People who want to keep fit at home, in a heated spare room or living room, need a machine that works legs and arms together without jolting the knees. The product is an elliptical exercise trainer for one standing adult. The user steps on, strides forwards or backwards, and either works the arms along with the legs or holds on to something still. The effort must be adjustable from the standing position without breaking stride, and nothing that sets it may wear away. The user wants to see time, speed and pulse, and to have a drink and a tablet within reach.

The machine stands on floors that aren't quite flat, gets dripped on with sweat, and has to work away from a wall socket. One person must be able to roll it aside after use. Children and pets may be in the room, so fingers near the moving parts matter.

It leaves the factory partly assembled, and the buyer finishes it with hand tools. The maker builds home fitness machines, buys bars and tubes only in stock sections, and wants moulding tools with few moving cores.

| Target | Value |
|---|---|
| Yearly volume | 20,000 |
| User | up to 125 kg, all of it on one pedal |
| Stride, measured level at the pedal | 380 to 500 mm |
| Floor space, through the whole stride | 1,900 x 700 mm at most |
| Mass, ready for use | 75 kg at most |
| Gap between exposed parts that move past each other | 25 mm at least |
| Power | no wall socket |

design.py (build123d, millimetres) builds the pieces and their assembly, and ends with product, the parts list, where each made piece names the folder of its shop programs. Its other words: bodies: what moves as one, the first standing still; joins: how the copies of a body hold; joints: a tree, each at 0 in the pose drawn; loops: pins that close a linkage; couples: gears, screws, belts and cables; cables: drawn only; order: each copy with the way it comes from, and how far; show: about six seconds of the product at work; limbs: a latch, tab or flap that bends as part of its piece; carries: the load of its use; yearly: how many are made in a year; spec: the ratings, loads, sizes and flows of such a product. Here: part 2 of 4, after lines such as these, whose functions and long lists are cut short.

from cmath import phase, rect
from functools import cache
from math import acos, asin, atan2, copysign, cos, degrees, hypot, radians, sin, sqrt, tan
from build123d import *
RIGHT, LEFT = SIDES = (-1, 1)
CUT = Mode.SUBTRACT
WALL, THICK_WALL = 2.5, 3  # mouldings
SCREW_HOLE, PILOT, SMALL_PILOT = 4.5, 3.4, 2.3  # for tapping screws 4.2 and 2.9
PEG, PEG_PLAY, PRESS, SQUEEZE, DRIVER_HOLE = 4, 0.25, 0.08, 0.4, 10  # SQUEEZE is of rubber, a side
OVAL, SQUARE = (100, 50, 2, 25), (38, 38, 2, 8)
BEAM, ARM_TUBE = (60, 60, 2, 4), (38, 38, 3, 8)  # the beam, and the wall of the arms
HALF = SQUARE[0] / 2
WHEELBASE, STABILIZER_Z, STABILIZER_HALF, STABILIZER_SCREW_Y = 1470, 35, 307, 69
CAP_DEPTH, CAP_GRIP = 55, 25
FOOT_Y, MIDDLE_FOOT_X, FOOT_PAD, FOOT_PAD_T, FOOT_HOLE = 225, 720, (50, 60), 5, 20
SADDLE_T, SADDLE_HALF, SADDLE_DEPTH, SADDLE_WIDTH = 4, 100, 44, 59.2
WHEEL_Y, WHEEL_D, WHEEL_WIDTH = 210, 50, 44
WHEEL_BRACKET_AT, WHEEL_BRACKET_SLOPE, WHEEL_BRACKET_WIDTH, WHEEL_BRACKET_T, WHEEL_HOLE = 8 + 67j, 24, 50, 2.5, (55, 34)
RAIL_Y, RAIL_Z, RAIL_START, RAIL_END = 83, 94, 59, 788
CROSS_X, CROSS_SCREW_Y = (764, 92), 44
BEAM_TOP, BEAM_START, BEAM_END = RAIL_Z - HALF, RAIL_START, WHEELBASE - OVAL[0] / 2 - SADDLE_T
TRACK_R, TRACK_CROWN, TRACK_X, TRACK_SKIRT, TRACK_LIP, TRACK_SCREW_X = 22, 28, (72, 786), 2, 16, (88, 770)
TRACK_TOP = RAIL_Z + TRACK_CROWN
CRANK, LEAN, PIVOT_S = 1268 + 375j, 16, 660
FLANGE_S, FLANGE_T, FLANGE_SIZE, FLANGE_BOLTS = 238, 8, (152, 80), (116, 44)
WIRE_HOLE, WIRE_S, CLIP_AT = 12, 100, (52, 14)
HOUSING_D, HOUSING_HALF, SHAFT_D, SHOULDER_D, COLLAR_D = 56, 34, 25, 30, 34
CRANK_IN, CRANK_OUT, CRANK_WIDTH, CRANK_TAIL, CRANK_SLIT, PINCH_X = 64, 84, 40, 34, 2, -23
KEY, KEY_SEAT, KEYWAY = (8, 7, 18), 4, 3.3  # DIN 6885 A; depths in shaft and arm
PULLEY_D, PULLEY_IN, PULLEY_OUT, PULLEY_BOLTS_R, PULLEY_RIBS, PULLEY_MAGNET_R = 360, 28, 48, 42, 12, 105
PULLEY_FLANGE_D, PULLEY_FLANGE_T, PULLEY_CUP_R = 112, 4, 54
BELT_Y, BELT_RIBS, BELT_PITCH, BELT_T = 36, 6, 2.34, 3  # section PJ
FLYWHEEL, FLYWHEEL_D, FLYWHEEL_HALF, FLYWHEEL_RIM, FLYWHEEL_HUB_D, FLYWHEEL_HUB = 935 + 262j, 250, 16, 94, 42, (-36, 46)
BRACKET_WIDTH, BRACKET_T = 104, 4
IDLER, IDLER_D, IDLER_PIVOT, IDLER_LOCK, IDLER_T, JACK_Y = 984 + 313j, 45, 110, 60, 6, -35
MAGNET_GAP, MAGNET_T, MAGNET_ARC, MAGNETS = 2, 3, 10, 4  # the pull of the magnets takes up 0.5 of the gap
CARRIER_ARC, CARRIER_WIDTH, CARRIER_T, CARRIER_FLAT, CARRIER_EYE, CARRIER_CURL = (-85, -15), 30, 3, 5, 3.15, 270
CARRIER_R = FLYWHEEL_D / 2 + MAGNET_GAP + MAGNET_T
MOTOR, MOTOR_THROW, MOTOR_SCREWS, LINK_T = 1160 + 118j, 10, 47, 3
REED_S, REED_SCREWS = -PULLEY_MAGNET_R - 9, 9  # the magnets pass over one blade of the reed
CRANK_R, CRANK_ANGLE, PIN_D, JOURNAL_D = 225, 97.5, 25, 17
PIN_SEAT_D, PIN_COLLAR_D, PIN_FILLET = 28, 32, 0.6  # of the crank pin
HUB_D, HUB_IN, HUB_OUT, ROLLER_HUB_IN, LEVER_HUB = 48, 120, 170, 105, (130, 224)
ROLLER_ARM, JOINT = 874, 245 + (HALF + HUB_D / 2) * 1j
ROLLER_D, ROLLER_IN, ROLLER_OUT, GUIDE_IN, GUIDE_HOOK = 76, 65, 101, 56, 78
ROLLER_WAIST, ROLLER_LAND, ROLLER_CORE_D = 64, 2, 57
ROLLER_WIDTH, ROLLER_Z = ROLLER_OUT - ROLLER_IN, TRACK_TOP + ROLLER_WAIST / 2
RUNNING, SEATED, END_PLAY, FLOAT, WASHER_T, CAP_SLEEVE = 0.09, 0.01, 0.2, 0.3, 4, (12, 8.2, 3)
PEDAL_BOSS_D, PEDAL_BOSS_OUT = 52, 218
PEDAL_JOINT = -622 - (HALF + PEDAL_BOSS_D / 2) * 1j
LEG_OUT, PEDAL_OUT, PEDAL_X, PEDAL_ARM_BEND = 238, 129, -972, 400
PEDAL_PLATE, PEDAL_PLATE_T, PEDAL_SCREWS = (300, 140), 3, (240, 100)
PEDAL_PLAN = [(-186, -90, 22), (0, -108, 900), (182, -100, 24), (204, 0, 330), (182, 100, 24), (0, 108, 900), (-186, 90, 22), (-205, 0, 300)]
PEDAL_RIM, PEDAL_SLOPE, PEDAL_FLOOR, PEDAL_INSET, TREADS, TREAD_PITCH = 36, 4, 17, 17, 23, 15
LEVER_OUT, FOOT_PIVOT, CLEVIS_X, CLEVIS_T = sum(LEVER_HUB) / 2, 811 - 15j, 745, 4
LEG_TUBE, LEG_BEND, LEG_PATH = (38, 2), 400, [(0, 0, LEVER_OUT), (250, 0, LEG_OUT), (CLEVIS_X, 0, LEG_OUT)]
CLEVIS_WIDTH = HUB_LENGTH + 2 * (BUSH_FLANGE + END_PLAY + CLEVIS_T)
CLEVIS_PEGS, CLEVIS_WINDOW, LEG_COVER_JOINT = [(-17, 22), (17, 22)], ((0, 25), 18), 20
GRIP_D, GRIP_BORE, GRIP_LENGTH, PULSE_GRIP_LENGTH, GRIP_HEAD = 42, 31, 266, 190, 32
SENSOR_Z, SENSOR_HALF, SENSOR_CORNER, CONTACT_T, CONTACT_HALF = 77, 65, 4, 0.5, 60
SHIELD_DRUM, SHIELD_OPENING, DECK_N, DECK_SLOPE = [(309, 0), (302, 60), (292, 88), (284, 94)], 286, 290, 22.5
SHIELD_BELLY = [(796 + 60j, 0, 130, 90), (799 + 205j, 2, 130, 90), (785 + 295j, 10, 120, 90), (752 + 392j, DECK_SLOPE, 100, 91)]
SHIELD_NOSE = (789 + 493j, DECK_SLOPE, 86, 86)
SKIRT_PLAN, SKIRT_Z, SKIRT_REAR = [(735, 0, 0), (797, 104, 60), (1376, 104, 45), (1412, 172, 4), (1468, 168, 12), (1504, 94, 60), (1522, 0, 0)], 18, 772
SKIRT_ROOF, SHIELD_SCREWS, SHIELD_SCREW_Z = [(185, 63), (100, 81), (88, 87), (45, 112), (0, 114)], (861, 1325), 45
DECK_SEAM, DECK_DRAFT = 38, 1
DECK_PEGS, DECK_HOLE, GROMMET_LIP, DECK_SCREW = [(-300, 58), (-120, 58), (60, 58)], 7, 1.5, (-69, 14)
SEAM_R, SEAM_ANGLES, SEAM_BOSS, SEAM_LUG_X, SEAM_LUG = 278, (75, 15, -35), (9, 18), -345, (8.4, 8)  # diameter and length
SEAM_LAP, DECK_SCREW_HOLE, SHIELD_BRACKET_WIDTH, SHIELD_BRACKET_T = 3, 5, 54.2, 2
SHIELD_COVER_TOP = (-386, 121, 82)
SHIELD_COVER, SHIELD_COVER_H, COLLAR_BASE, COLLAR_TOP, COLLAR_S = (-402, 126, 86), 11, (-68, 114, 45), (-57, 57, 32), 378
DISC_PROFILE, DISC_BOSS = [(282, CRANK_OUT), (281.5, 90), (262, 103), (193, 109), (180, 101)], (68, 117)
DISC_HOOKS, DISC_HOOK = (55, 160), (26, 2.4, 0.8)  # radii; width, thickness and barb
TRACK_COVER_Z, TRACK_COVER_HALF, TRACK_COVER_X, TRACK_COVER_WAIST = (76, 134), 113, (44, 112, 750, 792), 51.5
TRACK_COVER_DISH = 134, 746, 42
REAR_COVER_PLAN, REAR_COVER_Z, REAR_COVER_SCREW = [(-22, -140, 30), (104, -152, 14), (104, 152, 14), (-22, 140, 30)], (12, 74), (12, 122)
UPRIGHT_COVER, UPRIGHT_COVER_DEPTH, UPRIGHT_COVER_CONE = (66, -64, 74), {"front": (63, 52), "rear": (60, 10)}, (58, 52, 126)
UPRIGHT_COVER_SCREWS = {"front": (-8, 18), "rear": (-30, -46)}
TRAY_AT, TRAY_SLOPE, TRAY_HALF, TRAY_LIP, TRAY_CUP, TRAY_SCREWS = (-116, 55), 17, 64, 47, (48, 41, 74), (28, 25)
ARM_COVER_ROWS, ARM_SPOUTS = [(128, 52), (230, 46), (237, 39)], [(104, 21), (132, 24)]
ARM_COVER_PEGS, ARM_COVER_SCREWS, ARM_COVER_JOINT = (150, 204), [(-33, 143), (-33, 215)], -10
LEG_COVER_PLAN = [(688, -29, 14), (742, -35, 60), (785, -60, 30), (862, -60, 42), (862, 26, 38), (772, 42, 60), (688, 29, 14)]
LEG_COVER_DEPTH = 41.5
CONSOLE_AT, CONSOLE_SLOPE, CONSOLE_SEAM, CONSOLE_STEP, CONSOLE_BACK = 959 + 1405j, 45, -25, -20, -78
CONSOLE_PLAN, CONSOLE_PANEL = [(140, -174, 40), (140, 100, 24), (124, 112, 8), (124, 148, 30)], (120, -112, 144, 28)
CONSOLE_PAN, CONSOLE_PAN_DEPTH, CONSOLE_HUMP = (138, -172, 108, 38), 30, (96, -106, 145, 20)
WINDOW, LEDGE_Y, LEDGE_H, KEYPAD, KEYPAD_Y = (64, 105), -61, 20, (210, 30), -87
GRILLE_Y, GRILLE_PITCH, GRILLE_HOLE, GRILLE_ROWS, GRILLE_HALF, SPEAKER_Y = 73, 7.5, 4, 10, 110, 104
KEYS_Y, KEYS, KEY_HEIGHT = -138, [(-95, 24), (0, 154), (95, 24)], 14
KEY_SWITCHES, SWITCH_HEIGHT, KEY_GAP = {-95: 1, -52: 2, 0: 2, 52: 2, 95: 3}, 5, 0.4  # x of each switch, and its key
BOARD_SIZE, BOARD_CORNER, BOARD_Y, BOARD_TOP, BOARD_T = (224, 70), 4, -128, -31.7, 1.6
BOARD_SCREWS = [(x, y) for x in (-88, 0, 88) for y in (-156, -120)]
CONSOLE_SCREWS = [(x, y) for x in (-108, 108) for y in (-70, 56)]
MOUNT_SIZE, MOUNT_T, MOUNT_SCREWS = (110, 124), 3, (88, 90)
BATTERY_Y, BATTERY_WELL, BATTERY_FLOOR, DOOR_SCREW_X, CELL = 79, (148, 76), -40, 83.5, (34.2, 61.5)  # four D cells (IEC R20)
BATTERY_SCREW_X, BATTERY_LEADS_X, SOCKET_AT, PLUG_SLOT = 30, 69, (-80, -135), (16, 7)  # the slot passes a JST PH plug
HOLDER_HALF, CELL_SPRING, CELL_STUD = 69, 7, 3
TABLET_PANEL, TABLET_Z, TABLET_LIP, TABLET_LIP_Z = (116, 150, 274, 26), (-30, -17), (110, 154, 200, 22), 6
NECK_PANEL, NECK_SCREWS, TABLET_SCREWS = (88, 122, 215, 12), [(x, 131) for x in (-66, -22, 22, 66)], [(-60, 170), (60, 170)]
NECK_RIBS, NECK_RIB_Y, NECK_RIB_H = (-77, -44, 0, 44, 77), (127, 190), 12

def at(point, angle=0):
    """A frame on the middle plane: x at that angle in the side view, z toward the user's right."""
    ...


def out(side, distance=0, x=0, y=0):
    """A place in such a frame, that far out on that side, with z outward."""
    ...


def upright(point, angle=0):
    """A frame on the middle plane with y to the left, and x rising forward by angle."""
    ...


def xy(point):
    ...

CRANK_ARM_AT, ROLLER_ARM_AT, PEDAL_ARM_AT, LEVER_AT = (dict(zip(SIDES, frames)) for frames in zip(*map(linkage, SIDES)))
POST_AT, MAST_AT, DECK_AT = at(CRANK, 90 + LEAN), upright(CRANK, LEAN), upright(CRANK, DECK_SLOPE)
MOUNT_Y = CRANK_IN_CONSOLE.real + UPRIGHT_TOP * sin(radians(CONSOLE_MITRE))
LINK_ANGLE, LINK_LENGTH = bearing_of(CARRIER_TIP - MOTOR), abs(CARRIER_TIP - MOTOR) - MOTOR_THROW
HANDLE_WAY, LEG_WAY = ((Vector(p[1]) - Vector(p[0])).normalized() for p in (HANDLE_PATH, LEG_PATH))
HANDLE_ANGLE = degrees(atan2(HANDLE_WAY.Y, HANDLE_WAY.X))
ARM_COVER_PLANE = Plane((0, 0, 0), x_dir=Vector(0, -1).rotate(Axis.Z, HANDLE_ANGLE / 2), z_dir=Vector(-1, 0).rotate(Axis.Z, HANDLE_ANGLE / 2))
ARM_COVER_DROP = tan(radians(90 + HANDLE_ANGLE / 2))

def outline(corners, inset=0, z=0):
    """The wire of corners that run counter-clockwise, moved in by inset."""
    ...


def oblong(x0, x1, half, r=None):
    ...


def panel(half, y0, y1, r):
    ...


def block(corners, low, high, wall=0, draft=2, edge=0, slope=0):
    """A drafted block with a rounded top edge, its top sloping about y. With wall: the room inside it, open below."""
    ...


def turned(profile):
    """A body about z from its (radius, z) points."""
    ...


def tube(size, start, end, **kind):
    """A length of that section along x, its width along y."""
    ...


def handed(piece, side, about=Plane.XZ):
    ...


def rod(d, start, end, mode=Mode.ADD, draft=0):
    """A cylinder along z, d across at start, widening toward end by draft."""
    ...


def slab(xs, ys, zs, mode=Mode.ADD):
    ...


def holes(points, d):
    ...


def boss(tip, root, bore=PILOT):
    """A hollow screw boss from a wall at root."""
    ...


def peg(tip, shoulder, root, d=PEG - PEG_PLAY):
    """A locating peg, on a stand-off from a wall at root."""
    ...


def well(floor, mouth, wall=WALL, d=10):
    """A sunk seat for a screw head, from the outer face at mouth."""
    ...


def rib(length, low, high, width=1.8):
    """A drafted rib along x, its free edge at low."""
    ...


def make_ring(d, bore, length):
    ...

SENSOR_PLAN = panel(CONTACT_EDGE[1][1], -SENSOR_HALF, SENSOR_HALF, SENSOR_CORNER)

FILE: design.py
# Small mouldings

@cache
def make_stabilizer_cap():
    """z from its mouth outward. It is stretched over the tube, and three ribs stand on the floor."""
    plan = oblong(-OVAL[0] / 2, OVAL[0] / 2, OVAL[1] / 2)
    levels = [(-0.5, 0), (SQUEEZE, CAP_GRIP), (SQUEEZE, CAP_DEPTH - THICK_WALL)]
    with BuildPart() as cap:
        add(block(oblong(-OVAL[0] / 2 - 3.5, OVAL[0] / 2 + 3.5, OVAL[1] / 2 + 3.5), 0, CAP_DEPTH, draft=0.8, edge=3))
        with Locations(*[(x, -STABILIZER_Z + 4.5) for x in (-20, 0, 20)]):
            add(block(panel(3, -4.5, 4.5, 0.5), 0, CAP_DEPTH - 15, draft=0.6))
        add(Solid.make_loft([outline(plan, inset, z) for inset, z in levels], ruled=True), mode=CUT)
    return cap.part

def spoked_wheel(d, width, bore, ribs, rim=3.4, edge=2):
    """Tread, hub and ribs on a closed face at z = width, drafted both ways from its middle."""
    r, hub, draft = d / 2, bore / 2, width / 130
    with BuildPart() as wheel:
        add(turned([(hub + draft, 0), (r - draft, 0), (r, width / 2), (r - draft, width), (hub + draft, width), (hub, width / 2)]))
        if edge:
            fillet(wheel.faces().sort_by(Axis.Z)[-1].outer_wire().edges(), edge)
        add(turned([(hub + 3.2, 0), (r - rim, 0), (r - rim - 0.4, width - 3.5), (hub + 3.6, width - 3.5)]), mode=CUT)
        with PolarLocations((r + hub) / 2, ribs):
            rib(r - hub - 4, 1, width - 2, 2.2)
    return wheel.part


@cache
def make_wheel():
    return spoked_wheel(WHEEL_D, WHEEL_WIDTH, 10.3, 4)


@cache
def make_roller(reamed=True):
    with BuildPart() as roller:
        add(spoked_wheel(ROLLER_CORE_D, ROLLER_WIDTH, JOURNAL_D - 1, 12, rim=4, edge=0))
        if reamed:
            Hole((JOURNAL_D - PRESS) / 2)
    return roller.part


def roller_core_body():
    r, draft = ROLLER_CORE_D / 2, ROLLER_WIDTH / 130
    return turned([(0, 0), (r - draft, 0), (r, ROLLER_WIDTH / 2), (r - draft, ROLLER_WIDTH), (0, ROLLER_WIDTH)])


@cache
def make_roller_tyre():
    """A polyurethane spool, moulded over the roller: its two rims straddle the track."""
    r, core, draft = ROLLER_D / 2, ROLLER_CORE_D / 2 - 1, 0.1
    with BuildPart() as tyre:
        with BuildSketch(Plane.XZ):
            with BuildLine():
                waist = ThreePointArc((r, ROLLER_LAND), (ROLLER_WAIST / 2, ROLLER_WIDTH / 2), (r, ROLLER_WIDTH - ROLLER_LAND))
                Polyline(waist @ 1, (r, ROLLER_WIDTH - draft), (core + 1, ROLLER_WIDTH), (core, ROLLER_WIDTH), (core, 0), (core + 1, 0), (r, draft), waist @ 0)
            make_face()
        revolve(axis=Axis.Z)
        add(roller_core_body(), mode=CUT)
    return tyre.part


def make_roller_guide():
    """It hangs on the roller's axle and hooks under the rail."""
    r, low = ROLLER_D / 2, RAIL_Z - HALF - ROLLER_Z - 1.2
    with BuildPart() as guide:
        extrude(Face(outline([(-r, low - 3.5, 4), (r, low - 3.5, 4), (r, r, r), (-r, r, r)], z=GUIDE_IN)), amount=THICK_WALL)
        add(block(panel(r - 4, low - 3.2, low, 1), GUIDE_IN + 1, GUIDE_HOOK, draft=0.6))
        rod(JOURNAL_D + 6, ROLLER_IN - END_PLAY, GUIDE_IN + 1, draft=1)
        rod(JOURNAL_D + 0.3, GUIDE_IN, ROLLER_IN, CUT, draft=0.6)
    return guide.part


def make_hub_cap():
    with BuildPart() as cap:
        add(turned([(0, 0), (12, 0), (13, 4.5), (26, 4.5), (26.5, -3), (29, -3), (28.5, 7), (10.5, 7), (9.5, WALL), (0, WALL)]))
        Hole((CAP_SLEEVE[0] - PRESS) / 2)
        fillet(cap.faces().sort_by(Axis.Z)[-1].outer_wire().edges(), 2)
    return cap.part


def make_side_cap():
    r = PEDAL_BOSS_D / 2
    plan = [(-r, -r, r), (r, -r, r), (r, r + 10, 10), (-r, r + 10, 10)]
    with BuildPart() as cap:
        add(block(plan, 0, 7.5, draft=5, edge=3))
        add(block(plan, 0, 7.5, WALL, draft=5), mode=CUT)
        rod(22, 0, 6, draft=3)
        rod(17, WALL, 9, CUT, draft=3)
        Hole((CAP_SLEEVE[0] - PRESS) / 2)
    return cap.part


def make_tube_plug():
    """Its hollow spigot has two barbs."""
    plan, bore = oblong(-HALF, HALF, HALF, ARM_TUBE[3]), ARM_TUBE[2]
    spigot = lambda *levels: Solid.make_loft([outline(plan, bore + inset, z) for inset, z in levels], ruled=True)
    with BuildPart() as plug:
        add(block(plan, 0, WALL, draft=3, edge=1.5))
        add(spigot((0.3, -12), (-SQUEEZE, -8), (0.1, -7), (-SQUEEZE, -3), (0.1, -2), (0.05, 0)))
        add(spigot((2.1, -12), (2.3, 0)), mode=CUT)
    return plug.part


def make_pulley():
    """Its web stands under the middle of the belt; a cup in its centre reaches out to the flange."""
    r, bore, cup, floor = PULLEY_D / 2, SHOULDER_D / 2 + 0.1, PULLEY_CUP_R, PULLEY_OUT - THICK_WALL
    web_in, web_out, draft = BELT_Y - THICK_WALL / 2, BELT_Y + THICK_WALL / 2, 0.2
    with BuildPart() as pulley:
        with BuildSketch(Plane.XZ) as profile:
            Polygon((bore, floor), (cup, floor), (cup + draft, web_in), (r - THICK_WALL - draft, web_in), (r - THICK_WALL, PULLEY_IN),
                    (r - 0.15, PULLEY_IN), (r, floor - 1), (r + 5, floor), (r + 5, PULLEY_OUT), (r - THICK_WALL, PULLEY_OUT),
                    (r - THICK_WALL - draft, web_out), (cup + THICK_WALL + draft, web_out), (cup + THICK_WALL, PULLEY_OUT), (bore, PULLEY_OUT), align=None)
            fillet([v for v in profile.vertices() if bore + 1 < v.X < r - 1 and PULLEY_IN + 1 < v.Y < PULLEY_OUT - 1], THICK_WALL / 2)
        revolve(axis=Axis.Z)
        with PolarLocations((cup + r) / 2, PULLEY_RIBS, 180 / PULLEY_RIBS):
            rib(r - cup - THICK_WALL, PULLEY_OUT, BELT_Y, 2)
        with PolarLocations(PULLEY_MAGNET_R, 2):
            rod(16.5, PULLEY_OUT, BELT_Y, draft=1)
            rod(12.2, floor, web_in, CUT, draft=0.6)
        with PolarLocations(PULLEY_BOLTS_R, 4, 45):
            Hole(4.25)
    return pulley.part


def sensor_window():
    return Plane.YZ * Pos(0, SENSOR_Z) * Face(outline(SENSOR_PLAN, -0.1))


@cache
def make_grip(length=GRIP_LENGTH, contacts=False):
    """x forward; its head flares and is cut off toward the user."""
    r, neck = GRIP_D / 2, length - 45
    with BuildPart() as grip:
        rod(GRIP_D, 0, neck)
        add(Solid.make_loft([Pos(x, 0, z) * Wire.make_circle(r + flare) for x, z, flare in ((0, neck, 0), (2, neck + 30, 2), (6, length + 35, 4))]))
        face = Plane(upright(length * 1j, 38))
        split(bisect_by=face, keep=Keep.BOTTOM)
        chamfer(grip.faces().filter_by(face)[0].edges(), 4)
        fillet(grip.faces().sort_by(Axis.Z)[0].edges(), 3)
        rod(GRIP_BORE, 0, length - GRIP_HEAD, CUT)
        if contacts:
            extrude(sensor_window(), amount=GRIP_D, both=True, mode=CUT)
    return grip.part


def make_pulse_grip():
    return make_grip(PULSE_GRIP_LENGTH, contacts=True)


@cache
def make_pedal():
    shape = dict(draft=3, edge=4, slope=PEDAL_SLOPE)
    tray = lambda wall: Solid.make_loft([outline(PEDAL_PLAN, PEDAL_INSET - wall - rise * tan(radians(7)), PEDAL_FLOOR + rise) for rise in (-wall, 45)], ruled=True)
    under = PEDAL_FLOOR - THICK_WALL
    with BuildPart() as treads:
        with BuildSketch(Plane.XY.offset(PEDAL_FLOOR)), GridLocations(TREAD_PITCH, 0, TREADS, 1):
            Rectangle(3, 220)
        extrude(amount=1.5)
        extrude(Face(outline(PEDAL_PLAN, PEDAL_INSET + 1)), amount=PEDAL_RIM, mode=Mode.INTERSECT)
    with BuildPart() as ribs:
        with GridLocations(0, PEDAL_SCREWS[1] / 2, 1, 3):
            rib(420, 0, 52, 1.6)
        with Locations(Rot(0, 0, 90)), GridLocations(0, PEDAL_SCREWS[0] / 4, 1, 5):
            rib(230, 0, 52, 1.6)
    with BuildPart() as pedal:
        add(block(PEDAL_PLAN, 0, PEDAL_RIM, **shape))
        add((block(PEDAL_PLAN, 0, PEDAL_RIM, THICK_WALL, **shape) - tray(THICK_WALL) - ribs.part).solids(), mode=CUT)
        add(tray(0), mode=CUT)
        add(treads.part)
        with GridLocations(*PEDAL_SCREWS, 2, 2):
            boss(0, under, 4.4)
    return pedal.part

# Covers of the base

def track_cover_body(wall=0):
    x0, x1, x2, x3 = TRACK_COVER_X
    half = [(x0, TRACK_COVER_HALF, 16), (x1, TRACK_COVER_HALF, 12), (x1 + 6, TRACK_COVER_WAIST, 2), (x2, TRACK_COVER_WAIST, 2), (x2, TRACK_COVER_HALF, 12), (x3, TRACK_COVER_HALF, 12)]
    return block([(x, -y, r) for x, y, r in half] + half[::-1], *TRACK_COVER_Z, wall, draft=1.5, edge=7)

def rail_notches():
    """The room for rails, tracks and the front cross tube in the track cover's walls."""
    side = TRACK_R + 0.5
    over = lambda half, top, r: Face(outline([(-half - 2, 0, 0), (half + 2, 0, 0), (half, top, r), (-half, top, r)]))
    rails = [Pos(0, s * RAIL_Y) * Solid.extrude(Plane.YZ.offset(TRACK_COVER_X[1] - 16) * over(side, TRACK_TOP + 0.5, TRACK_R - 2), (WHEELBASE / 2, 0, 0)) for s in SIDES]
    return [*rails, Solid.extrude(Plane.XZ.offset(-RAIL_Y) * Pos(CROSS_X[0], 0) * over(HALF + 0.5, RAIL_Z + HALF + 0.5, 6), (0, -2 * RAIL_Y, 0))]


def make_track_cover():
    top = TRACK_COVER_Z[1]
    with BuildPart() as cover:
        add(track_cover_body())
        add(track_cover_body(THICK_WALL), mode=CUT)
        add(rail_notches(), mode=CUT)
        for wall, mode in ((THICK_WALL, Mode.ADD), (0, CUT)):
            extrude(Face(outline(oblong(*TRACK_COVER_DISH), -wall, top - wall / 2)), amount=-THICK_WALL - wall / 2, mode=mode)
        with Locations(*[(x, s * CROSS_SCREW_Y) for x in CROSS_X for s in SIDES]):
            boss(RAIL_Z + HALF, top - THICK_WALL)
    return cover.part


def rear_cover_notches():
    top = STABILIZER_Z + OVAL[1] / 2 + 0.3
    over = Face(outline([(-60, 0, 0), (OVAL[0] / 2 + 2, 0, 0), (OVAL[0] / 2 + 0.3, top, OVAL[3]), (-60, top, 0)]))
    return [Solid.extrude(Plane.XZ.offset(-FOOT_Y) * over, (0, -2 * FOOT_Y, 0)),
            Solid.extrude(Face(outline(oblong(TRACK_COVER_X[0] - 0.5, 200, TRACK_COVER_HALF + 0.5, 16))), (0, 0, TRACK_TOP))]


def make_rear_cover():
    shape = dict(draft=4, edge=8, slope=8)
    seat = STABILIZER_Z + OVAL[1] / 2
    with BuildPart() as cover:
        add(block(REAR_COVER_PLAN, *REAR_COVER_Z, **shape))
        add(block(REAR_COVER_PLAN, *REAR_COVER_Z, WALL, **shape), mode=CUT)
        add(rear_cover_notches(), mode=CUT)
        with Locations(*[(REAR_COVER_SCREW[0], s * REAR_COVER_SCREW[1]) for s in SIDES]):
            boss(seat, REAR_COVER_Z[1] - 1)
    return cover.part


# Shields and discs

def tail_section(tip, slope, nose, half, wall):
    length = ((CRANK - tip) / rect(1, radians(slope))).real - wall
    with BuildLine() as line:
        arc = EllipticalCenterArc((nose + wall / 4, 0), nose - wall, half - wall, start_angle=90, arc_size=180)
        Polyline(arc @ 1, (length, wall - half), (length, half - wall), arc @ 0)
    return upright(tip, slope) * line.wire()


@cache
def shield_body(wall=0):
    """Drum, belly, nose and skirt of the right shield; with wall, the room inside it."""
    both = lambda half: [(x, -y, r) for x, y, r in half] + half[-2:0:-1]
    roof = [(-SKIRT_ROOF[0][0], -20, 0), (SKIRT_ROOF[0][0], -20, 0), *[(y, z, 0) for y, z in SKIRT_ROOF], *[(-y, z, 0) for y, z in SKIRT_ROOF[-2::-1]]]
    drum = outline([(-10, -10, 0), (SHIELD_DRUM[0][0] + 1, -10, 0), *[(r, y, 40 if k == 0 else 0) for k, (r, y) in enumerate(SHIELD_DRUM[1:])], (-10, SHIELD_DRUM[-1][1], 0)], wall)
    with BuildPart() as body:
        add(block(both(SKIRT_PLAN), SKIRT_Z, 125, wall, draft=3.5))
        extrude(Plane.YZ * Face(outline(roof, wall)), amount=2 * WHEELBASE, mode=Mode.INTERSECT)
        add(Solid.make_loft([tail_section(*row, wall) for row in SHIELD_BELLY]))
        add(Solid.make_loft([tail_section(*row, wall) for row in (SHIELD_BELLY[-1], SHIELD_NOSE)], ruled=True))
        add(at(CRANK, -90) * Solid.revolve(Plane.XZ * Face(drum).split(Plane.YZ), 360, Axis.Z))
        split(bisect_by=Plane(DECK_AT * Pos(0, 0, DECK_N - wall) * Rot(DECK_DRAFT, 0, 0)), keep=Keep.BOTTOM)
    return body.part


def upright_notch():
    """Half the opening in the deck, which the upright's flange passes."""
    x, y = (size / 2 + 3 for size in FLANGE_SIZE)
    return MAST_AT * Pos(0, 0, FLANGE_S) * Solid.extrude(Face(outline([(-x, -y, 15), (x, -y, 15), (x + 2, 10, 0), (-x - 2, 10, 0)])), (0, 0, 200))


def seam_face(wall):
    return shield_body(wall).split(Plane.XZ).faces().filter_by(Plane.XZ).sort_by(SortBy.AREA)[-1]


SEAM_BOSSES = [at(CRANK, angle) * Pos(SEAM_R, 0) for angle in SEAM_ANGLES]
SEAM_LUG_AT = DECK_AT * Pos(SEAM_LUG_X, 0, DECK_N + SEAM_LUG[0] / 2 - 1) * Rot(90, 0, 0)


@cache
def make_shield(side):
    """The left one laps into the right one. Screws behind the disc and under the cover draw the two together."""
    with BuildPart() as ribs:
        with Locations(*SEAM_BOSSES):
            add(block(oblong(3, 40, 0.75, 0), SEAM_LAP + 0.5, SHIELD_DRUM[-1][1], draft=-0.5))
        add(shield_body(THICK_WALL / 2), mode=Mode.INTERSECT)
    with BuildPart() as shield:
        add(shield_body())
        add(shield_body(THICK_WALL), mode=CUT)
        split(bisect_by=Plane.XZ)
        if side == RIGHT:
            extrude(seam_face(THICK_WALL / 2), amount=SEAM_LAP + 0.2, dir=(0, -1, 0), mode=CUT)
        else:
            extrude(seam_face(THICK_WALL / 2 + 0.2) - seam_face(THICK_WALL), amount=SEAM_LAP, dir=(0, 1, 0))
        add(ribs.part)
        with Locations(at(CRANK)):
            rod(2 * SHIELD_OPENING, SEAM_BOSS[1], 130, CUT)
        with Locations(*SEAM_BOSSES):
            rod(SEAM_BOSS[0], 0, SEAM_BOSS[1], draft=0.6)
            rod(PILOT if side == RIGHT else SCREW_HOLE, 0, SEAM_BOSS[1], CUT)
        with Locations(SEAM_LUG_AT):
            rod(SEAM_LUG[0], 0, SEAM_LUG[1], draft=-0.6)
            rod(SMALL_PILOT if side == RIGHT else 3.2, 0, SEAM_LUG[1], CUT)
        slab((0, SKIRT_REAR), (-200, 200), (0, TRACK_TOP), CUT)
        slab((0, TRACK_COVER_X[3] + 1), (-200, 200), (BEAM_TOP - 2, TRACK_COVER_Z[1]), CUT)
        extrude(Plane.XZ * Face(outline([(BEAM_END + 2, 0, 0), (1600, 0, 0), (1600, 61.5, 0), (BEAM_END + 2, 61.5, 24)])), amount=200, both=True, mode=CUT)
        add(upright_notch(), mode=CUT)
        with Locations(*[at(x + SHIELD_SCREW_Z * 1j) for x in SHIELD_SCREWS]):
            well(BEAM[0] / 2, SKIRT_PLAN[1][1] - 1.7, THICK_WALL, 12)
        with Locations(*[DECK_AT * Pos(x, -y) for x, y in DECK_PEGS]):
            rod(DECK_HOLE, DECK_N - 8, DECK_N + 1, CUT)
        with Locations(DECK_AT * Pos(DECK_SCREW[0], -DECK_SCREW[1])):
            rod(DECK_SCREW_HOLE, DECK_N - 8, DECK_N + 1, CUT)
    return handed(shield.part, side)


@cache
def shield_cover_body(wall=0):
    top = DECK_N + SHIELD_COVER_H
    rim = [outline(oblong(*SHIELD_COVER), wall + inset, DECK_N + z - wall / 4) for inset, z in ((0, 0), (0.05, 1.5))]
    collar = [outline(oblong(*COLLAR_BASE), wall * 1.1, top - 1 - wall), upright(0j, LEAN - DECK_SLOPE) * outline(oblong(*COLLAR_TOP), wall * 1.1, COLLAR_S - wall)]
    with BuildPart() as body:
        add(Solid.make_loft([*rim, outline(oblong(*SHIELD_COVER_TOP), wall * 0.8, top - wall)], ruled=True))
        add(Solid.make_loft(collar, ruled=True))
    return body.part


def make_shield_cover(rear):
    """The long cover behind the upright, or the cap in front of it."""
    middle = COLLAR_S * sin(radians(DECK_SLOPE - LEAN))
    with BuildPart() as cover:
        add(shield_cover_body())
        add(shield_cover_body(WALL), mode=CUT)
        extrude(Face(outline(oblong(middle - 52, middle + 52.5, OVAL[1] / 2 + 1.5), z=COLLAR_S - 20)), amount=40, mode=CUT)
        with Locations(*[(x, s * y) for x, y in DECK_PEGS for s in SIDES]):
            peg(DECK_N - 6, DECK_N + 0.6, DECK_N + SHIELD_COVER_H - WALL, PEG + 2 * SQUEEZE)
        split(bisect_by=Plane((DECK_SEAM, 0, DECK_N), z_dir=Vector(-1 if rear else 1, 0, 0).rotate(Axis.Y, -0.6 if rear else 0.6)))
    return cover.part


@cache
def make_disc():
    """It turns with the crank: it is pushed on over the crank pin, and four hooks snap behind the arm."""
    face = DISC_PROFILE[-1][1]
    plan = [(-10, 60, 0), (DISC_PROFILE[0][0] + 2, 60, 0), *[(r, z, 0) for r, z in DISC_PROFILE[1:]], (-10, face, 0)]
    dish = lambda wall: Solid.revolve(Plane.XZ * Face(outline(plan, wall)).split(Plane.YZ), 360, Axis.Z).rotate(Axis.Z, 180)
    (d, top), (width, thick, barb), edge = DISC_BOSS, DISC_HOOK, CRANK_WIDTH / 2
    hook = [(edge, CRANK_OUT), (edge, CRANK_IN), (edge - barb, CRANK_IN), (edge - barb, CRANK_IN - 1.5), (edge + 0.6, CRANK_IN - 5.5), (edge + thick - 0.3, CRANK_IN - 5.5), (edge + thick, CRANK_OUT)]
    with BuildPart() as disc:
        add(dish(0))
        with Locations((CRANK_R, 0)):
            rod(d - 2, top, face + 2, draft=4)
            fillet(disc.faces().sort_by(Axis.Z)[-1].edges(), 3)
            rod(d - 2 - 2 * WALL, top - WALL, face - 3, CUT, draft=4)
        add(dish(THICK_WALL), mode=CUT)
        split(bisect_by=Plane.XY.offset(DISC_PROFILE[0][1]))
        with Locations((CRANK_R, 0)):
            rod(PIN_COLLAR_D + 5, top - 12, top - 1, draft=1)
            rod(PIN_COLLAR_D + 0.5, top, top - 12, CUT, draft=0.6)
        for r, length in zip(DISC_HOOKS, (300, 120)):
            with Locations(Pos(r, 0) * Rot(0, 0, 90)):
                rib(length, CRANK_OUT, face - THICK_WALL + 1)
            with Locations((r, 0)), PolarLocations(0, 2):
                add(Solid.extrude(Plane.YZ.offset(-width / 2) * Face(Wire.make_polygon(hook)), (width, 0, 0)))
                with Locations((0, edge + (thick - barb) / 2)):
                    rib(width, CRANK_OUT, face - THICK_WALL + 1, thick + barb)
    return disc.part


# Covers of upright and levers

@cache
def upright_cover_body(half, wall=0):
    """x across, y up the upright, z away from the seam."""
    (width, low, high), (depth, r), (root, tip, end) = UPRIGHT_COVER, UPRIGHT_COVER_DEPTH[half], UPRIGHT_COVER_CONE
    with BuildPart() as body:
        extrude(Plane.YZ * Face(outline([(low, -5, 0), (high, -5, 0), (high - 1.5, depth, r), (low + 1.5, depth, r)], wall)), amount=width + 5, both=True)
        add(block(oblong(-width, width, 200, 0), -1, 100, wall, draft=1), mode=Mode.INTERSECT)
        fillet([e for k in (0, -1) for e in body.faces().sort_by(Axis.X)[k].edges() if e.center().Z > 1], 7 - wall)
        add(turned([(0, -end - wall), (tip - wall, -end - wall), (root - wall, 10 - width), (root - wall, width - 10), (tip - wall, end + wall), (0, end + wall)]), rotation=(0, 90, 0))
    return body.part


def oval_notch():
    return tube(OVAL, -100, 100, hollow=False, gap=0.5).rotate(Axis.X, 90).rotate(Axis.Z, 90)


def make_upright_cover(half):
    with BuildPart() as cover:
        add(upright_cover_body(half))
        add(upright_cover_body(half, WALL), mode=CUT)
        split(bisect_by=Plane.XY)
        add(oval_notch(), mode=CUT)
        with Locations(*[(0, y) for y in UPRIGHT_COVER_SCREWS[half]]):
            well(OVAL[0] / 2, UPRIGHT_COVER_DEPTH[half][0])
        if half == "rear":
            holes([(s * TRAY_SCREWS[0], TRAY_SCREWS[1]) for s in SIDES], SCREW_HOLE)
    return cover.part


TRAY_BACK, TRAY_DRAFT = -UPRIGHT_COVER_DEPTH["rear"][0] - TRAY_AT[0], 1
TRAY_HOLES = [Pos(TRAY_BACK, s * TRAY_SCREWS[0], -TRAY_LIP) * Rot(0, 90 - TRAY_DRAFT, 0) * Pos(TRAY_AT[1] - TRAY_LIP - TRAY_SCREWS[1], 0) for s in SIDES]


def tray_cup(wall):
    mouth, floor, depth = TRAY_CUP
    return turned([(0, -depth - wall), (floor - 5 + wall, -depth - wall), (floor + wall, 5 - depth - wall / 2), (mouth + 1 + wall, 22), (0, 22)])


def make_tray():
    """A bottle holder; its origin is the middle of its mouth, and z runs along the upright."""
    plan = [(-TRAY_HALF, -TRAY_HALF - 2, TRAY_HALF), (TRAY_BACK, -TRAY_HALF - 2, 7), (TRAY_BACK, TRAY_HALF + 2, 7), (-TRAY_HALF, TRAY_HALF + 2, TRAY_HALF)]
    shape = dict(draft=TRAY_DRAFT, edge=4, slope=TRAY_SLOPE)
    with BuildPart() as tray:
        add(block(plan, -TRAY_LIP, 0, **shape))
        add(block(plan, -TRAY_LIP, 0, WALL, **shape), mode=CUT)
        add(tray_cup(WALL).split(Plane(upright(-1j, TRAY_SLOPE)), Keep.BOTTOM))
        add(tray_cup(0), mode=CUT)
        with Locations(*[Pos(hole.position) * Rot(0, 90, 0) for hole in TRAY_HOLES]):
            rod(SCREW_HOLE, -4, 1, CUT)
    return tray.part


def arm_cover_parting(reach=400):
    """All that lies behind the seam, which follows handle and leg."""
    wedge = Face(outline([(-reach, -reach, 0), (reach, -reach, 0), (reach, -reach * ARM_COVER_DROP, 0), (0, 0, 0), (-reach, -reach * ARM_COVER_DROP, 0)]))
    return Solid.extrude(Plane.XZ * wedge, (0, reach, 0))


@cache
def arm_cover_body(half, wall=0):
    """y outward, z toward the front half."""
    # Barrel and spouts meet the seam at an angle, for draft
    def ring(y, r):
        with BuildLine() as line:
            seam = (r + 0.5, -(r + 0.5) * ARM_COVER_DROP)
            ThreePointArc((r, 0), (0, r), (-r, 0))
            Line((-r, 0), (-seam[0], seam[1]))
            ThreePointArc((-seam[0], seam[1]), (0, -r), seam)
            Line(seam, (r, 0))
        return Plane.XZ.offset(-y) * line.wire()
    (y0, r0), (y1, r1), (y2, r2) = ARM_COVER_ROWS
    up, sunk, root = 1 if half == "front" else -1, 3, 40
    with BuildPart() as body:
        add(Solid.make_loft([ring(y0 - wall, r0 - wall), ring(y1 - wall / 2, r1 - wall), ring(y2 + 1 - wall, r2 - 1 - wall / 2)], ruled=True))
        split(bisect_by=Plane((0, y2 - wall, 0), z_dir=Vector(0, -1, 0).rotate(Axis.X, up)))
        for way, (length, tip) in zip((HANDLE_WAY, LEG_WAY), ARM_SPOUTS):
            axis = Plane((0, LEVER_OUT, -up * sunk), z_dir=ARM_COVER_PLANE.to_local_coords(way))
            taper, grown = (root - tip) / (length - 20), sunk - wall
            spout = axis * turned([(0, 20), (root + grown, 20), (tip + grown - 30 * taper, length + 30), (0, length + 30)]).rotate(Axis.Z, 90)
            add(spout.split(Plane(axis.origin + axis.z_dir * (length + wall), z_dir=(axis.z_dir.X, axis.z_dir.Y, 0.02 * up)), Keep.BOTTOM))
    return body.part


def make_arm_cover(half, side):
    """Two screws, sunk in the front half, draw the halves onto the hub."""
    way = 1 if half == "front" else -1
    (y0, r0), (y1, r1), _ = ARM_COVER_ROWS
    inside = lambda y: r0 + (r1 - r0) * (y - y0) / (y1 - y0) - WALL
    with BuildPart() as posts:
        with Locations(*ARM_COVER_SCREWS):
            rod(15 if half == "front" else 8.5, ARM_COVER_JOINT, way * r0, draft=0.6)
        add(arm_cover_body(half, WALL / 2), mode=Mode.INTERSECT)
    with BuildPart() as cover:
        add(arm_cover_body(half))
        add(arm_cover_body(half, WALL), mode=CUT)
        add(arm_cover_parting(), mode=CUT if half == "front" else Mode.INTERSECT)
        for y in ARM_COVER_PEGS:
            with Locations((0, y)):
                peg(way * (HUB_D / 2 - 5), way * HUB_D / 2, way * inside(y))
        add(posts.part)
        for x, y in ARM_COVER_SCREWS:
            with Locations((x, y)):
                if half == "front":
                    rod(10, ARM_COVER_JOINT + WALL, r0, CUT, draft=0.6)
                    rod(SCREW_HOLE, ARM_COVER_JOINT, 0, CUT)
                else:
                    rod(PILOT + 0.1, ARM_COVER_JOINT, ARM_COVER_JOINT - 25, CUT, draft=-0.55)
    return handed(cover.part, side, Plane.YZ)


def leg_cover_notches():
    """Room for the leg, and for the swing of the pedal arm."""
    swing = Face(outline([(745, -30, 0), (710, -90, 0), (854, -90, 0), (854, -30, 0)], z=-1))
    return [tube(LEG_TUBE, 650, 720, hollow=False, gap=0.5), Solid.extrude(swing, (0, 0, HALF + 5))]


@cache
def make_leg_cover(side):
    shape = dict(draft=3, edge=8, slope=4)
    top = lambda x: LEG_COVER_DEPTH + (x - FOOT_PIVOT.real) * tan(radians(shape["slope"]))
    plan, screw_x = [(x - FOOT_PIVOT.real, y, r) for x, y, r in LEG_COVER_PLAN], CLEVIS_X + CLEVIS_WINDOW[0][1]
    with BuildPart() as cover:
        with Locations((FOOT_PIVOT.real, 0)):
            add(block(plan, 0, LEG_COVER_DEPTH, **shape))
            add(block(plan, 0, LEG_COVER_DEPTH, WALL, **shape), mode=CUT)
        add(leg_cover_notches(), mode=CUT)
        with Locations(*[(CLEVIS_X + y, x) for x, y in CLEVIS_PEGS]):
            peg(CLEVIS_WIDTH / 2 - 4, CLEVIS_WIDTH / 2, top(screw_x) - WALL)
        with Locations((screw_x, 0)):  # one screw through the clevis joins the halves
            boss(LEG_COVER_JOINT, top(screw_x) - WALL) if side == RIGHT else well(-LEG_COVER_JOINT, top(screw_x))
    return handed(cover.part, side)


# Console

CONSOLE_OUTLINE = CONSOLE_PLAN + [(-x, y, r) for x, y, r in CONSOLE_PLAN[::-1]]


def grille_holes():
    rows = [(GRILLE_Y + k * GRILLE_PITCH * sin(radians(60)), k % 2 / 2) for k in range(GRILLE_ROWS)]
    corner = lambda x, y: hypot(max(abs(x) - 90, 0), max(y - 114, 0))
    return [(x, y) for y, shift in rows for k in range(-20, 20) if abs(x := (k + shift) * GRILLE_PITCH) <= GRILLE_HALF and corner(x, y) < 20]

def make_console_face():
    with BuildPart() as face:
        for wall, mode in ((0, Mode.ADD), (WALL, CUT)):
            add(block(CONSOLE_OUTLINE, CONSOLE_SEAM, CONSOLE_STEP, wall, draft=4, edge=2), mode=mode)
            add(block(panel(*CONSOLE_PANEL), CONSOLE_STEP - 2 - wall, 0, wall, draft=3, edge=4), mode=mode)
        with Locations((0, LEDGE_Y)):
            rib(2 * CONSOLE_PANEL[0] - 12, LEDGE_H, -1, 2.5)
        extrude(Face(outline(oblong(-WINDOW[0] / 2, WINDOW[0] / 2, WINDOW[1] / 2, 1.5))), amount=-WALL, mode=CUT)
        with BuildSketch(), Locations((0, KEYPAD_Y)):
            RectangleRounded(*KEYPAD, 10)
        extrude(amount=-0.6, mode=CUT)
        with BuildSketch(), Locations((0, KEYPAD_Y)):  # for the keypad's tail
            RectangleRounded(*PLUG_SLOT, 1)
        extrude(amount=-WALL, mode=CUT)
        with BuildSketch(Plane.XY.offset(CONSOLE_STEP)):
            for x, length in KEYS:
                with Locations((x, KEYS_Y)):
                    RectangleRounded(length + 0.6, KEY_HEIGHT + 0.6, 6.3)
        extrude(amount=-WALL, mode=CUT)
        with Locations(*BOARD_SCREWS):
            boss(BOARD_TOP, CONSOLE_STEP - WALL, SMALL_PILOT)
        with Locations(*CONSOLE_SCREWS):
            boss(CONSOLE_SEAM, -WALL)
    return face.part - [Solid.make_cylinder(GRILLE_HOLE / 2, WALL + 2, Plane((x, y, -WALL - 1))) for x, y in grille_holes()]


def make_console_back():
    """Built from its seam toward +z, with x reversed."""
    depth, floor = CONSOLE_SEAM - CONSOLE_BACK, CONSOLE_SEAM - BATTERY_FLOOR
    room = panel(BATTERY_WELL[0] / 2, BATTERY_Y - BATTERY_WELL[1] / 2, BATTERY_Y + BATTERY_WELL[1] / 2, 3)
    bay = lambda wall, top: Solid.make_loft([outline(room, -wall - (z - floor) * tan(radians(1)), z) for z in (floor - wall, top)], ruled=True)
    with BuildPart() as back:
        add(block(CONSOLE_OUTLINE, 0, WALL, draft=4))
        for wall, mode in ((0, Mode.ADD), (WALL, CUT)):
            add(block(panel(*CONSOLE_PAN), 0, CONSOLE_PAN_DEPTH, wall, draft=6, edge=8), mode=mode)
            add(block(panel(*CONSOLE_HUMP), 0, depth, wall, edge=4), mode=mode)
        add(bay(WALL, depth - 1))
        add(bay(0, depth + 1), mode=CUT)
        with Locations(*CONSOLE_SCREWS):
            well(0, CONSOLE_PAN_DEPTH)
        mount = [(a * MOUNT_SCREWS[0] / 2, MOUNT_Y + b * MOUNT_SCREWS[1] / 2) for a in SIDES for b in SIDES]
        with Locations(*mount, *NECK_SCREWS, *[(s * DOOR_SCREW_X, BATTERY_Y) for s in SIDES]):
            rod(PILOT + 4.4, depth - 16, depth - 1, draft=0.6)
            rod(PILOT + 0.1, depth, depth - 14, CUT, draft=-0.55)
        holes([(0, MOUNT_Y)], 2 * WIRE_HOLE)
        with Locations(*[(s * BATTERY_SCREW_X, BATTERY_Y) for s in SIDES]):
            rod(SMALL_PILOT + 4.4, floor - 10, floor - 1, draft=0.6)
            rod(SMALL_PILOT + 0.1, floor, floor - 8.5, CUT, draft=-0.55)
        with BuildSketch(Plane.XY.offset(floor)), Locations((BATTERY_LEADS_X, BATTERY_Y)):
            RectangleRounded(*PLUG_SLOT, 1, rotation=90)
        extrude(amount=-WALL, mode=CUT)
        holes([SOCKET_AT], 6.2)
    return back.part


def make_battery_door():
    with BuildPart() as door:
        add(block(oblong(-DOOR_SCREW_X - 6.5, DOOR_SCREW_X + 6.5, BATTERY_WELL[1] / 2 + 3.5, 8), 0, WALL, draft=5, edge=1))
        holes([(s * DOOR_SCREW_X, 0) for s in SIDES], SCREW_HOLE)
        with GridLocations(0, 2 * CELL_ROW, 1, 2):  # they keep the cells down
            rib(2 * CELL[1], CELL_Z + CELL[0] / 2 + END_PLAY + CONSOLE_BACK - BATTERY_FLOOR, 1, 1.4)
    return door.part


def make_key_mat():
    """Three keys on a web, whose rim stands on the board."""
    under, plan = CONSOLE_STEP - WALL, oblong(-111, 111, KEY_HEIGHT / 2 + 5, 4)
    with BuildPart() as mat:
        add(block(plan, BOARD_TOP, under))
        add(block(plan, BOARD_TOP, under, 1.5), mode=CUT)
        for x, length in KEYS:
            add(block(oblong(x - length / 2, x + length / 2, KEY_HEIGHT / 2, 6), under, CONSOLE_STEP + 2.5, edge=1.5))
        with Locations(*[(x, 0) for x in KEY_SWITCHES]):
            rod(5, BOARD_TOP + SWITCH_HEIGHT + KEY_GAP, under, draft=3)
    return mat.part


def make_board():
    with BuildPart() as board:
        with BuildSketch():
            RectangleRounded(*BOARD_SIZE, BOARD_CORNER)
            with Locations(*[(x, y - BOARD_Y) for x, y in BOARD_SCREWS]):
                Circle(1.6, mode=CUT)
        extrude(amount=BOARD_T)
    return board.part


def make_tablet_holder():
    with BuildPart() as holder:
        add(block(panel(*TABLET_PANEL), *TABLET_Z, draft=5, edge=4))
        add(block(panel(*TABLET_PANEL), *TABLET_Z, WALL, draft=5, edge=4), mode=CUT)
        extrude(Face(outline(panel(*TABLET_PANEL), 6, TABLET_Z[1]), [outline(panel(*TABLET_PANEL), 7.5, TABLET_Z[1])]), amount=-0.6, mode=CUT)
        with Locations(*TABLET_SCREWS):
            rod(SCREW_HOLE + 4.4, TABLET_Z[0], TABLET_Z[1] - 1, draft=0.6)
            rod(SCREW_HOLE, *TABLET_Z, CUT, draft=0.6)
    return holder.part


def tablet_lip_notch():
    return Solid.make_box(300, 100, 40, Plane((-150, TABLET_LIP[1] + TABLET_LIP[3], TABLET_LIP_Z - WALL - 40)))


def make_tablet_lip():
    half, low, high, r = TABLET_LIP
    with BuildPart() as lip:
        for wall, mode in ((0, Mode.ADD), (WALL, CUT)):
            add(block(panel(half, low, high + 40, r), TABLET_Z[1], TABLET_LIP_Z, wall, draft=3, edge=2.4), mode=mode)
        split(bisect_by=Plane.XZ.offset(-high))
        add(tablet_lip_notch(), mode=CUT)
        with Locations(*TABLET_SCREWS):
            boss(TABLET_Z[1], TABLET_LIP_Z - WALL)
    return lip.part


NECK_DEPTH = TABLET_Z[0] - CONSOLE_BACK + THICK_WALL


def neck_notch():
    return Solid.make_box(300, TABLET_PANEL[1] - 1, NECK_DEPTH, Plane((-150, 0, -THICK_WALL)))


def make_tablet_neck():
    """Built from the holder's back toward +z; its tongue lies on the console's back."""
    with BuildPart() as neck:
        for wall, mode in ((0, Mode.ADD), (THICK_WALL, CUT)):
            add(block(panel(*NECK_PANEL), 0, NECK_DEPTH, wall, draft=1.5, edge=2.9), mode=mode)
        add(neck_notch(), mode=CUT)
        with Locations(*TABLET_SCREWS):
            well(0, NECK_DEPTH, THICK_WALL)
        holes(NECK_SCREWS, SCREW_HOLE)
        with Locations(*[Pos(x, sum(NECK_RIB_Y) / 2) * Rot(0, 0, 90) for x in NECK_RIBS]):
            rib(NECK_RIB_Y[1] - NECK_RIB_Y[0], NECK_DEPTH + NECK_RIB_H, NECK_DEPTH - 1, 2)
    return neck.part


# Bought parts

@cache
def make_screw(d, length):
    """Button head ISO 7380 in whole sizes; else a pan-head tapping screw."""
    head, height, tip = (1.75 * d, 0.55 * d, 0.6) if d % 1 == 0 else (1.9 * d, 0.8 * d, 0.8 * d)
    with BuildPart() as screw:
        add(turned([(0, -length), (d / 2 - min(tip, 0.4 * d), -length), (d / 2, tip - length), (d / 2, 0), (head / 2, 0), (head / 2, height * 0.25),
                    (head * 0.4, height * 0.7), (head * 0.22, height), (0, height)]))
        with BuildSketch(Plane.XY.offset(height)):
            RegularPolygon(d * 0.35, 6)
        extrude(amount=-height * 0.6, mode=CUT)
    return screw.part


def make_cap_screw(d, length):
    """ISO 4762, M6 or M10."""
    head, key = {6: (10, 5), 10: (16, 8)}[d]
    with BuildPart() as screw:
        rod(d, -length, 0)
        rod(head, 0, d)
        with BuildSketch(Plane.XY.offset(d)):
            RegularPolygon(key / 2, 6, major_radius=False)
        extrude(amount=-0.55 * d, mode=CUT)
    return screw.part


def make_key():
    with BuildPart() as key:
        with BuildSketch():
            SlotOverall(KEY[2], KEY[0])
        extrude(amount=KEY[1])
    return key.part


@cache
def make_nut(d, flats, height):
    with BuildPart() as nut:
        with BuildSketch():
            RegularPolygon(flats / 2, 6, major_radius=False)
            Circle(d / 2, mode=CUT)
        extrude(amount=height)
    return nut.part


def make_bearing(bore, d, width):
    """Inner ring, and outer ring with the balls."""
    between = bore + 0.32 * (d - bore)
    with BuildPart() as inner:
        add(make_ring(between, bore, width))
        chamfer(inner.edges().filter_by(GeomType.CIRCLE).group_by(SortBy.RADIUS)[0], 0.6 if bore == PIN_D else 0.3)
    return inner.part, make_ring(d, between + 0.1, width)


def make_grommet(bore, hole, sheet):
    """Its groove lies between z = -sheet and 0."""
    lip, low = hole / 2 + 2, -sheet - GROMMET_LIP
    return turned([(bore / 2, low), (lip, low), (lip, -sheet), (hole / 2, -sheet), (hole / 2, 0), (lip, 0), (lip, GROMMET_LIP), (bore / 2, GROMMET_LIP)])


def make_cable_clip():
    with BuildPart() as clip:
        slab((-7, 7), (-9, 9), (0, 1.5))
        with Locations(Pos(0, 0, 5) * Rot(0, 90, 0)):
            rod(10, -4, 4)
            Hole(3.5)
    return clip.part


def make_foot():
    return turned([(0, 0), (20, 0), (20, 3), (4, 3), (4, 28), (0, 28)])


def make_belt():
    """It runs round pulley and flywheel hub, and under the idler."""
    # Its ribs, which lie in the hub's grooves, are not drawn
    def loop(lift):
        wheels = [(CRANK, PULLEY_D / 2 + lift), (IDLER, lift - IDLER_D / 2 - BELT_T), (FLYWHEEL, FLYWHEEL_HUB_D / 2 + lift)]
        spans = []
        for (a, ra), (b, rb) in zip(wheels, wheels[1:] + wheels[:1]):
            normal = rect(1, phase(b - a) - acos((ra - rb) / abs(b - a)))
            spans.append((Vector(xy(a + ra * normal)), Vector(xy(b + rb * normal))))
        arcs = [Edge.make_tangent_arc(b, b - a, c) for (a, b), (c, _) in zip(spans, spans[1:] + spans[:1])]
        return Wire([Edge.make_line(*span) for span in spans] + arcs)
    return Solid.extrude(Face(loop(BELT_T), [loop(0)]), (0, 0, BELT_RIBS * BELT_PITCH))


def make_pulley_magnet():
    return Solid.make_cylinder(6, 5)


def make_brake_magnet():
    face = Plane.XZ * Pos(CARRIER_R - MAGNET_T / 2, 0) * Face.make_rect(MAGNET_T, CARRIER_WIDTH - 4)
    return Solid.revolve(face, MAGNET_ARC, Axis.Z)


LINK_Y = CARRIER_WIDTH / 2 + END_PLAY


def make_motor():
    """Gearbox with potentiometer; its shaft points to -z. The slots in its foot set the least gap of the magnets."""
    foot = BEAM_TOP - MOTOR.imag
    with BuildPart() as motor:
        extrude(Face(outline(panel(36, foot, 26, 6), z=-8)), amount=30)
        slab((-MOTOR_SCREWS - 10, MOTOR_SCREWS + 10), (foot, foot + 2), (-8, 22))
        with Locations((14, -14)):
            rod(25, 22, 48)
        rod(8.1, -8, 8, CUT)
        with BuildSketch(Plane.XZ), GridLocations(2 * MOTOR_SCREWS, 0, 2, 1):
            SlotCenterToCenter(6, SCREW_HOLE)
        extrude(amount=-foot, mode=CUT)
    return motor.part


def make_motor_arm():
    with BuildPart() as arm:
        rod(8, -9, 8)
        rod(34, -LINK_Y + END_PLAY, -9)
        with Locations((MOTOR_THROW, 0)):
            clip = -LINK_Y - LINK_T - END_PLAY
            rod(6, clip, -9)
            rod(5, clip - 0.75, clip)
            rod(6, clip - 2.5, clip - 0.75)
    return arm.part


def make_e_clip():
    with BuildPart() as clip:
        add(make_ring(11, 5, 0.7))
        slab((0, 6), (-2.05, 2.05), (0, 0.7), CUT)
    return clip.part


def make_reed_switch():
    with BuildPart() as switch:
        slab((-14, 14), (-5, 12), (0, 3))
        slab((-14, 14), (5, 12), (0, 6.5))
        holes([(s * REED_SCREWS, 0) for s in SIDES], 3.2)
    return switch.part


def make_display():
    with BuildPart() as display:
        extrude(Face(outline(panel(WINDOW[0] / 2 - 0.3, 0.3 - WINDOW[1] / 2, WINDOW[1] / 2 - 0.3, 1.5), z=-WALL)), amount=WALL - 0.5)
        slab((-WINDOW[0] / 2 - 6, WINDOW[0] / 2 + 6), (-WINDOW[1] / 2 - 6, WINDOW[1] / 2 + 6), (-WALL - 7, -WALL))
    return display.part


def make_keypad():
    return Solid.extrude(Face(outline(oblong(-KEYPAD[0] / 2, KEYPAD[0] / 2, KEYPAD[1] / 2, 10), 0.3)), (0, 0, 0.8))


def make_speaker():
    return turned([(0, -16), (12, -16), (12, -9), (25, -2), (25, 0), (21, 0), (8, -5), (0, -5)])


CELL_ROW, CELL_Z = CELL[0] / 2 + 0.55, 1.5 + CELL[0] / 2


def make_battery_holder():
    """Two rows of two cells, each between a spring and a stud."""
    d, length = CELL
    room = length + (CELL_SPRING + CELL_STUD) / 2
    with BuildPart() as holder:
        slab((-HOLDER_HALF, HOLDER_HALF), (-d - 2.5, d + 2.5), (0, 26))
        slab((-room, room), (-d - 0.8, d + 0.8), (1.5, 26), CUT)
        slab((-room, room), (-0.5, 0.5), (0, 26))
        with PolarLocations(0, 2), Locations(Pos(0, CELL_ROW, CELL_Z) * Rot(0, 90, 0)):
            rod(8, CELL_SPRING - room, -room, draft=20)
            rod(7, room - CELL_STUD, room)
        with Locations(*[(s * BATTERY_SCREW_X, 0) for s in SIDES]):
            rod(8, 1.5, 26, CUT)
            Hole(1.6)
    return holder.part


def make_socket():
    """Panel socket for a 3.5 mm audio plug."""
    return turned([(0, -13), (4.5, -13), (4.5, 0), (3, 0), (3, 5), (1.8, 5), (1.8, -11), (0, -11)])


def make_cell():
    d, length = CELL
    return turned([(0, 0), (d / 2, 0), (d / 2, length - 1.5), (4.5, length - 1.5), (4.5, length), (0, length)])


if __name__ == "__main__":
    flip = Rot(180, 0, 0)
    shaft_at = CRANK_ARM_AT[RIGHT]
    flywheel_at, idler_at, motor_at = at(FLYWHEEL), at(IDLER), at(MOTOR)
    link_at = at(MOTOR, LINK_ANGLE) * Pos(MOTOR_THROW, 0)
    bracket_out = BRACKET_WIDTH / 2
    rear_at, front_at = (Pos(x, 0, STABILIZER_Z) * Rot(0, 0, 90) for x in (0, WHEELBASE))
    saddle_y = -OVAL[0] / 2 - SADDLE_T
    stabilizer_bolts = [frame * at(s * STABILIZER_SCREW_Y) for frame in (rear_at, front_at * Rot(0, 0, 180)) for s in SIDES]
    flange_bolts = [MAST_AT * Pos(a * FLANGE_BOLTS[0] / 2, b * FLANGE_BOLTS[1] / 2, FLANGE_S) for a in SIDES for b in SIDES]
    feet = [(0, -FOOT_Y, STABILIZER_Z - OVAL[1] / 2), (0, FOOT_Y, STABILIZER_Z - OVAL[1] / 2), (MIDDLE_FOOT_X, 0, BEAM_TOP - BEAM[1] + 6.5)]
    pad_at = Pos(MIDDLE_FOOT_X, 0, BEAM_TOP - BEAM[1] - FOOT_PAD_T)
    wheel_bracket_at = {s: at(WHEELBASE + WHEEL_BRACKET_AT, WHEEL_BRACKET_SLOPE) * Pos(0, 0, -s * WHEEL_Y) * flip for s in SIDES}
    wheel_at = {s: wheel_bracket_at[s] * Pos(WHEEL_HOLE) * out(-s) for s in SIDES}
    pulley_bolts = [shaft_at * Rot(0, 0, 45 + 90 * k) * Pos(PULLEY_BOLTS_R, 0) for k in range(4)]
    idler_bolts = [idler_at * Pos(0, -y) for y in (IDLER_PIVOT, IDLER_LOCK)]
    crank_at = {s: CRANK_ARM_AT[s] * out(s) for s in SIDES}
    roller_at = {s: ROLLER_ARM_AT[s] * out(s) for s in SIDES}
    pin_at = {s: ROLLER_ARM_AT[s] * out(s, 0, ROLLER_ARM) for s in SIDES}
    joint_at = {s: PEDAL_ARM_AT[s] * out(s, 0, *xy(PEDAL_JOINT)) for s in SIDES}
    foot_at = {s: PEDAL_ARM_AT[s] * out(s, LEG_OUT) for s in SIDES}
    lever_at = {s: LEVER_AT[s] * out(s) for s in SIDES}
    stub_at = {s: LEVER_AT[s] * Rot(0, 0, HANDLE_ANGLE) * out(s, LEVER_OUT) * Rot(0, -degrees(asin(HANDLE_WAY.Z)), 0) for s in SIDES}
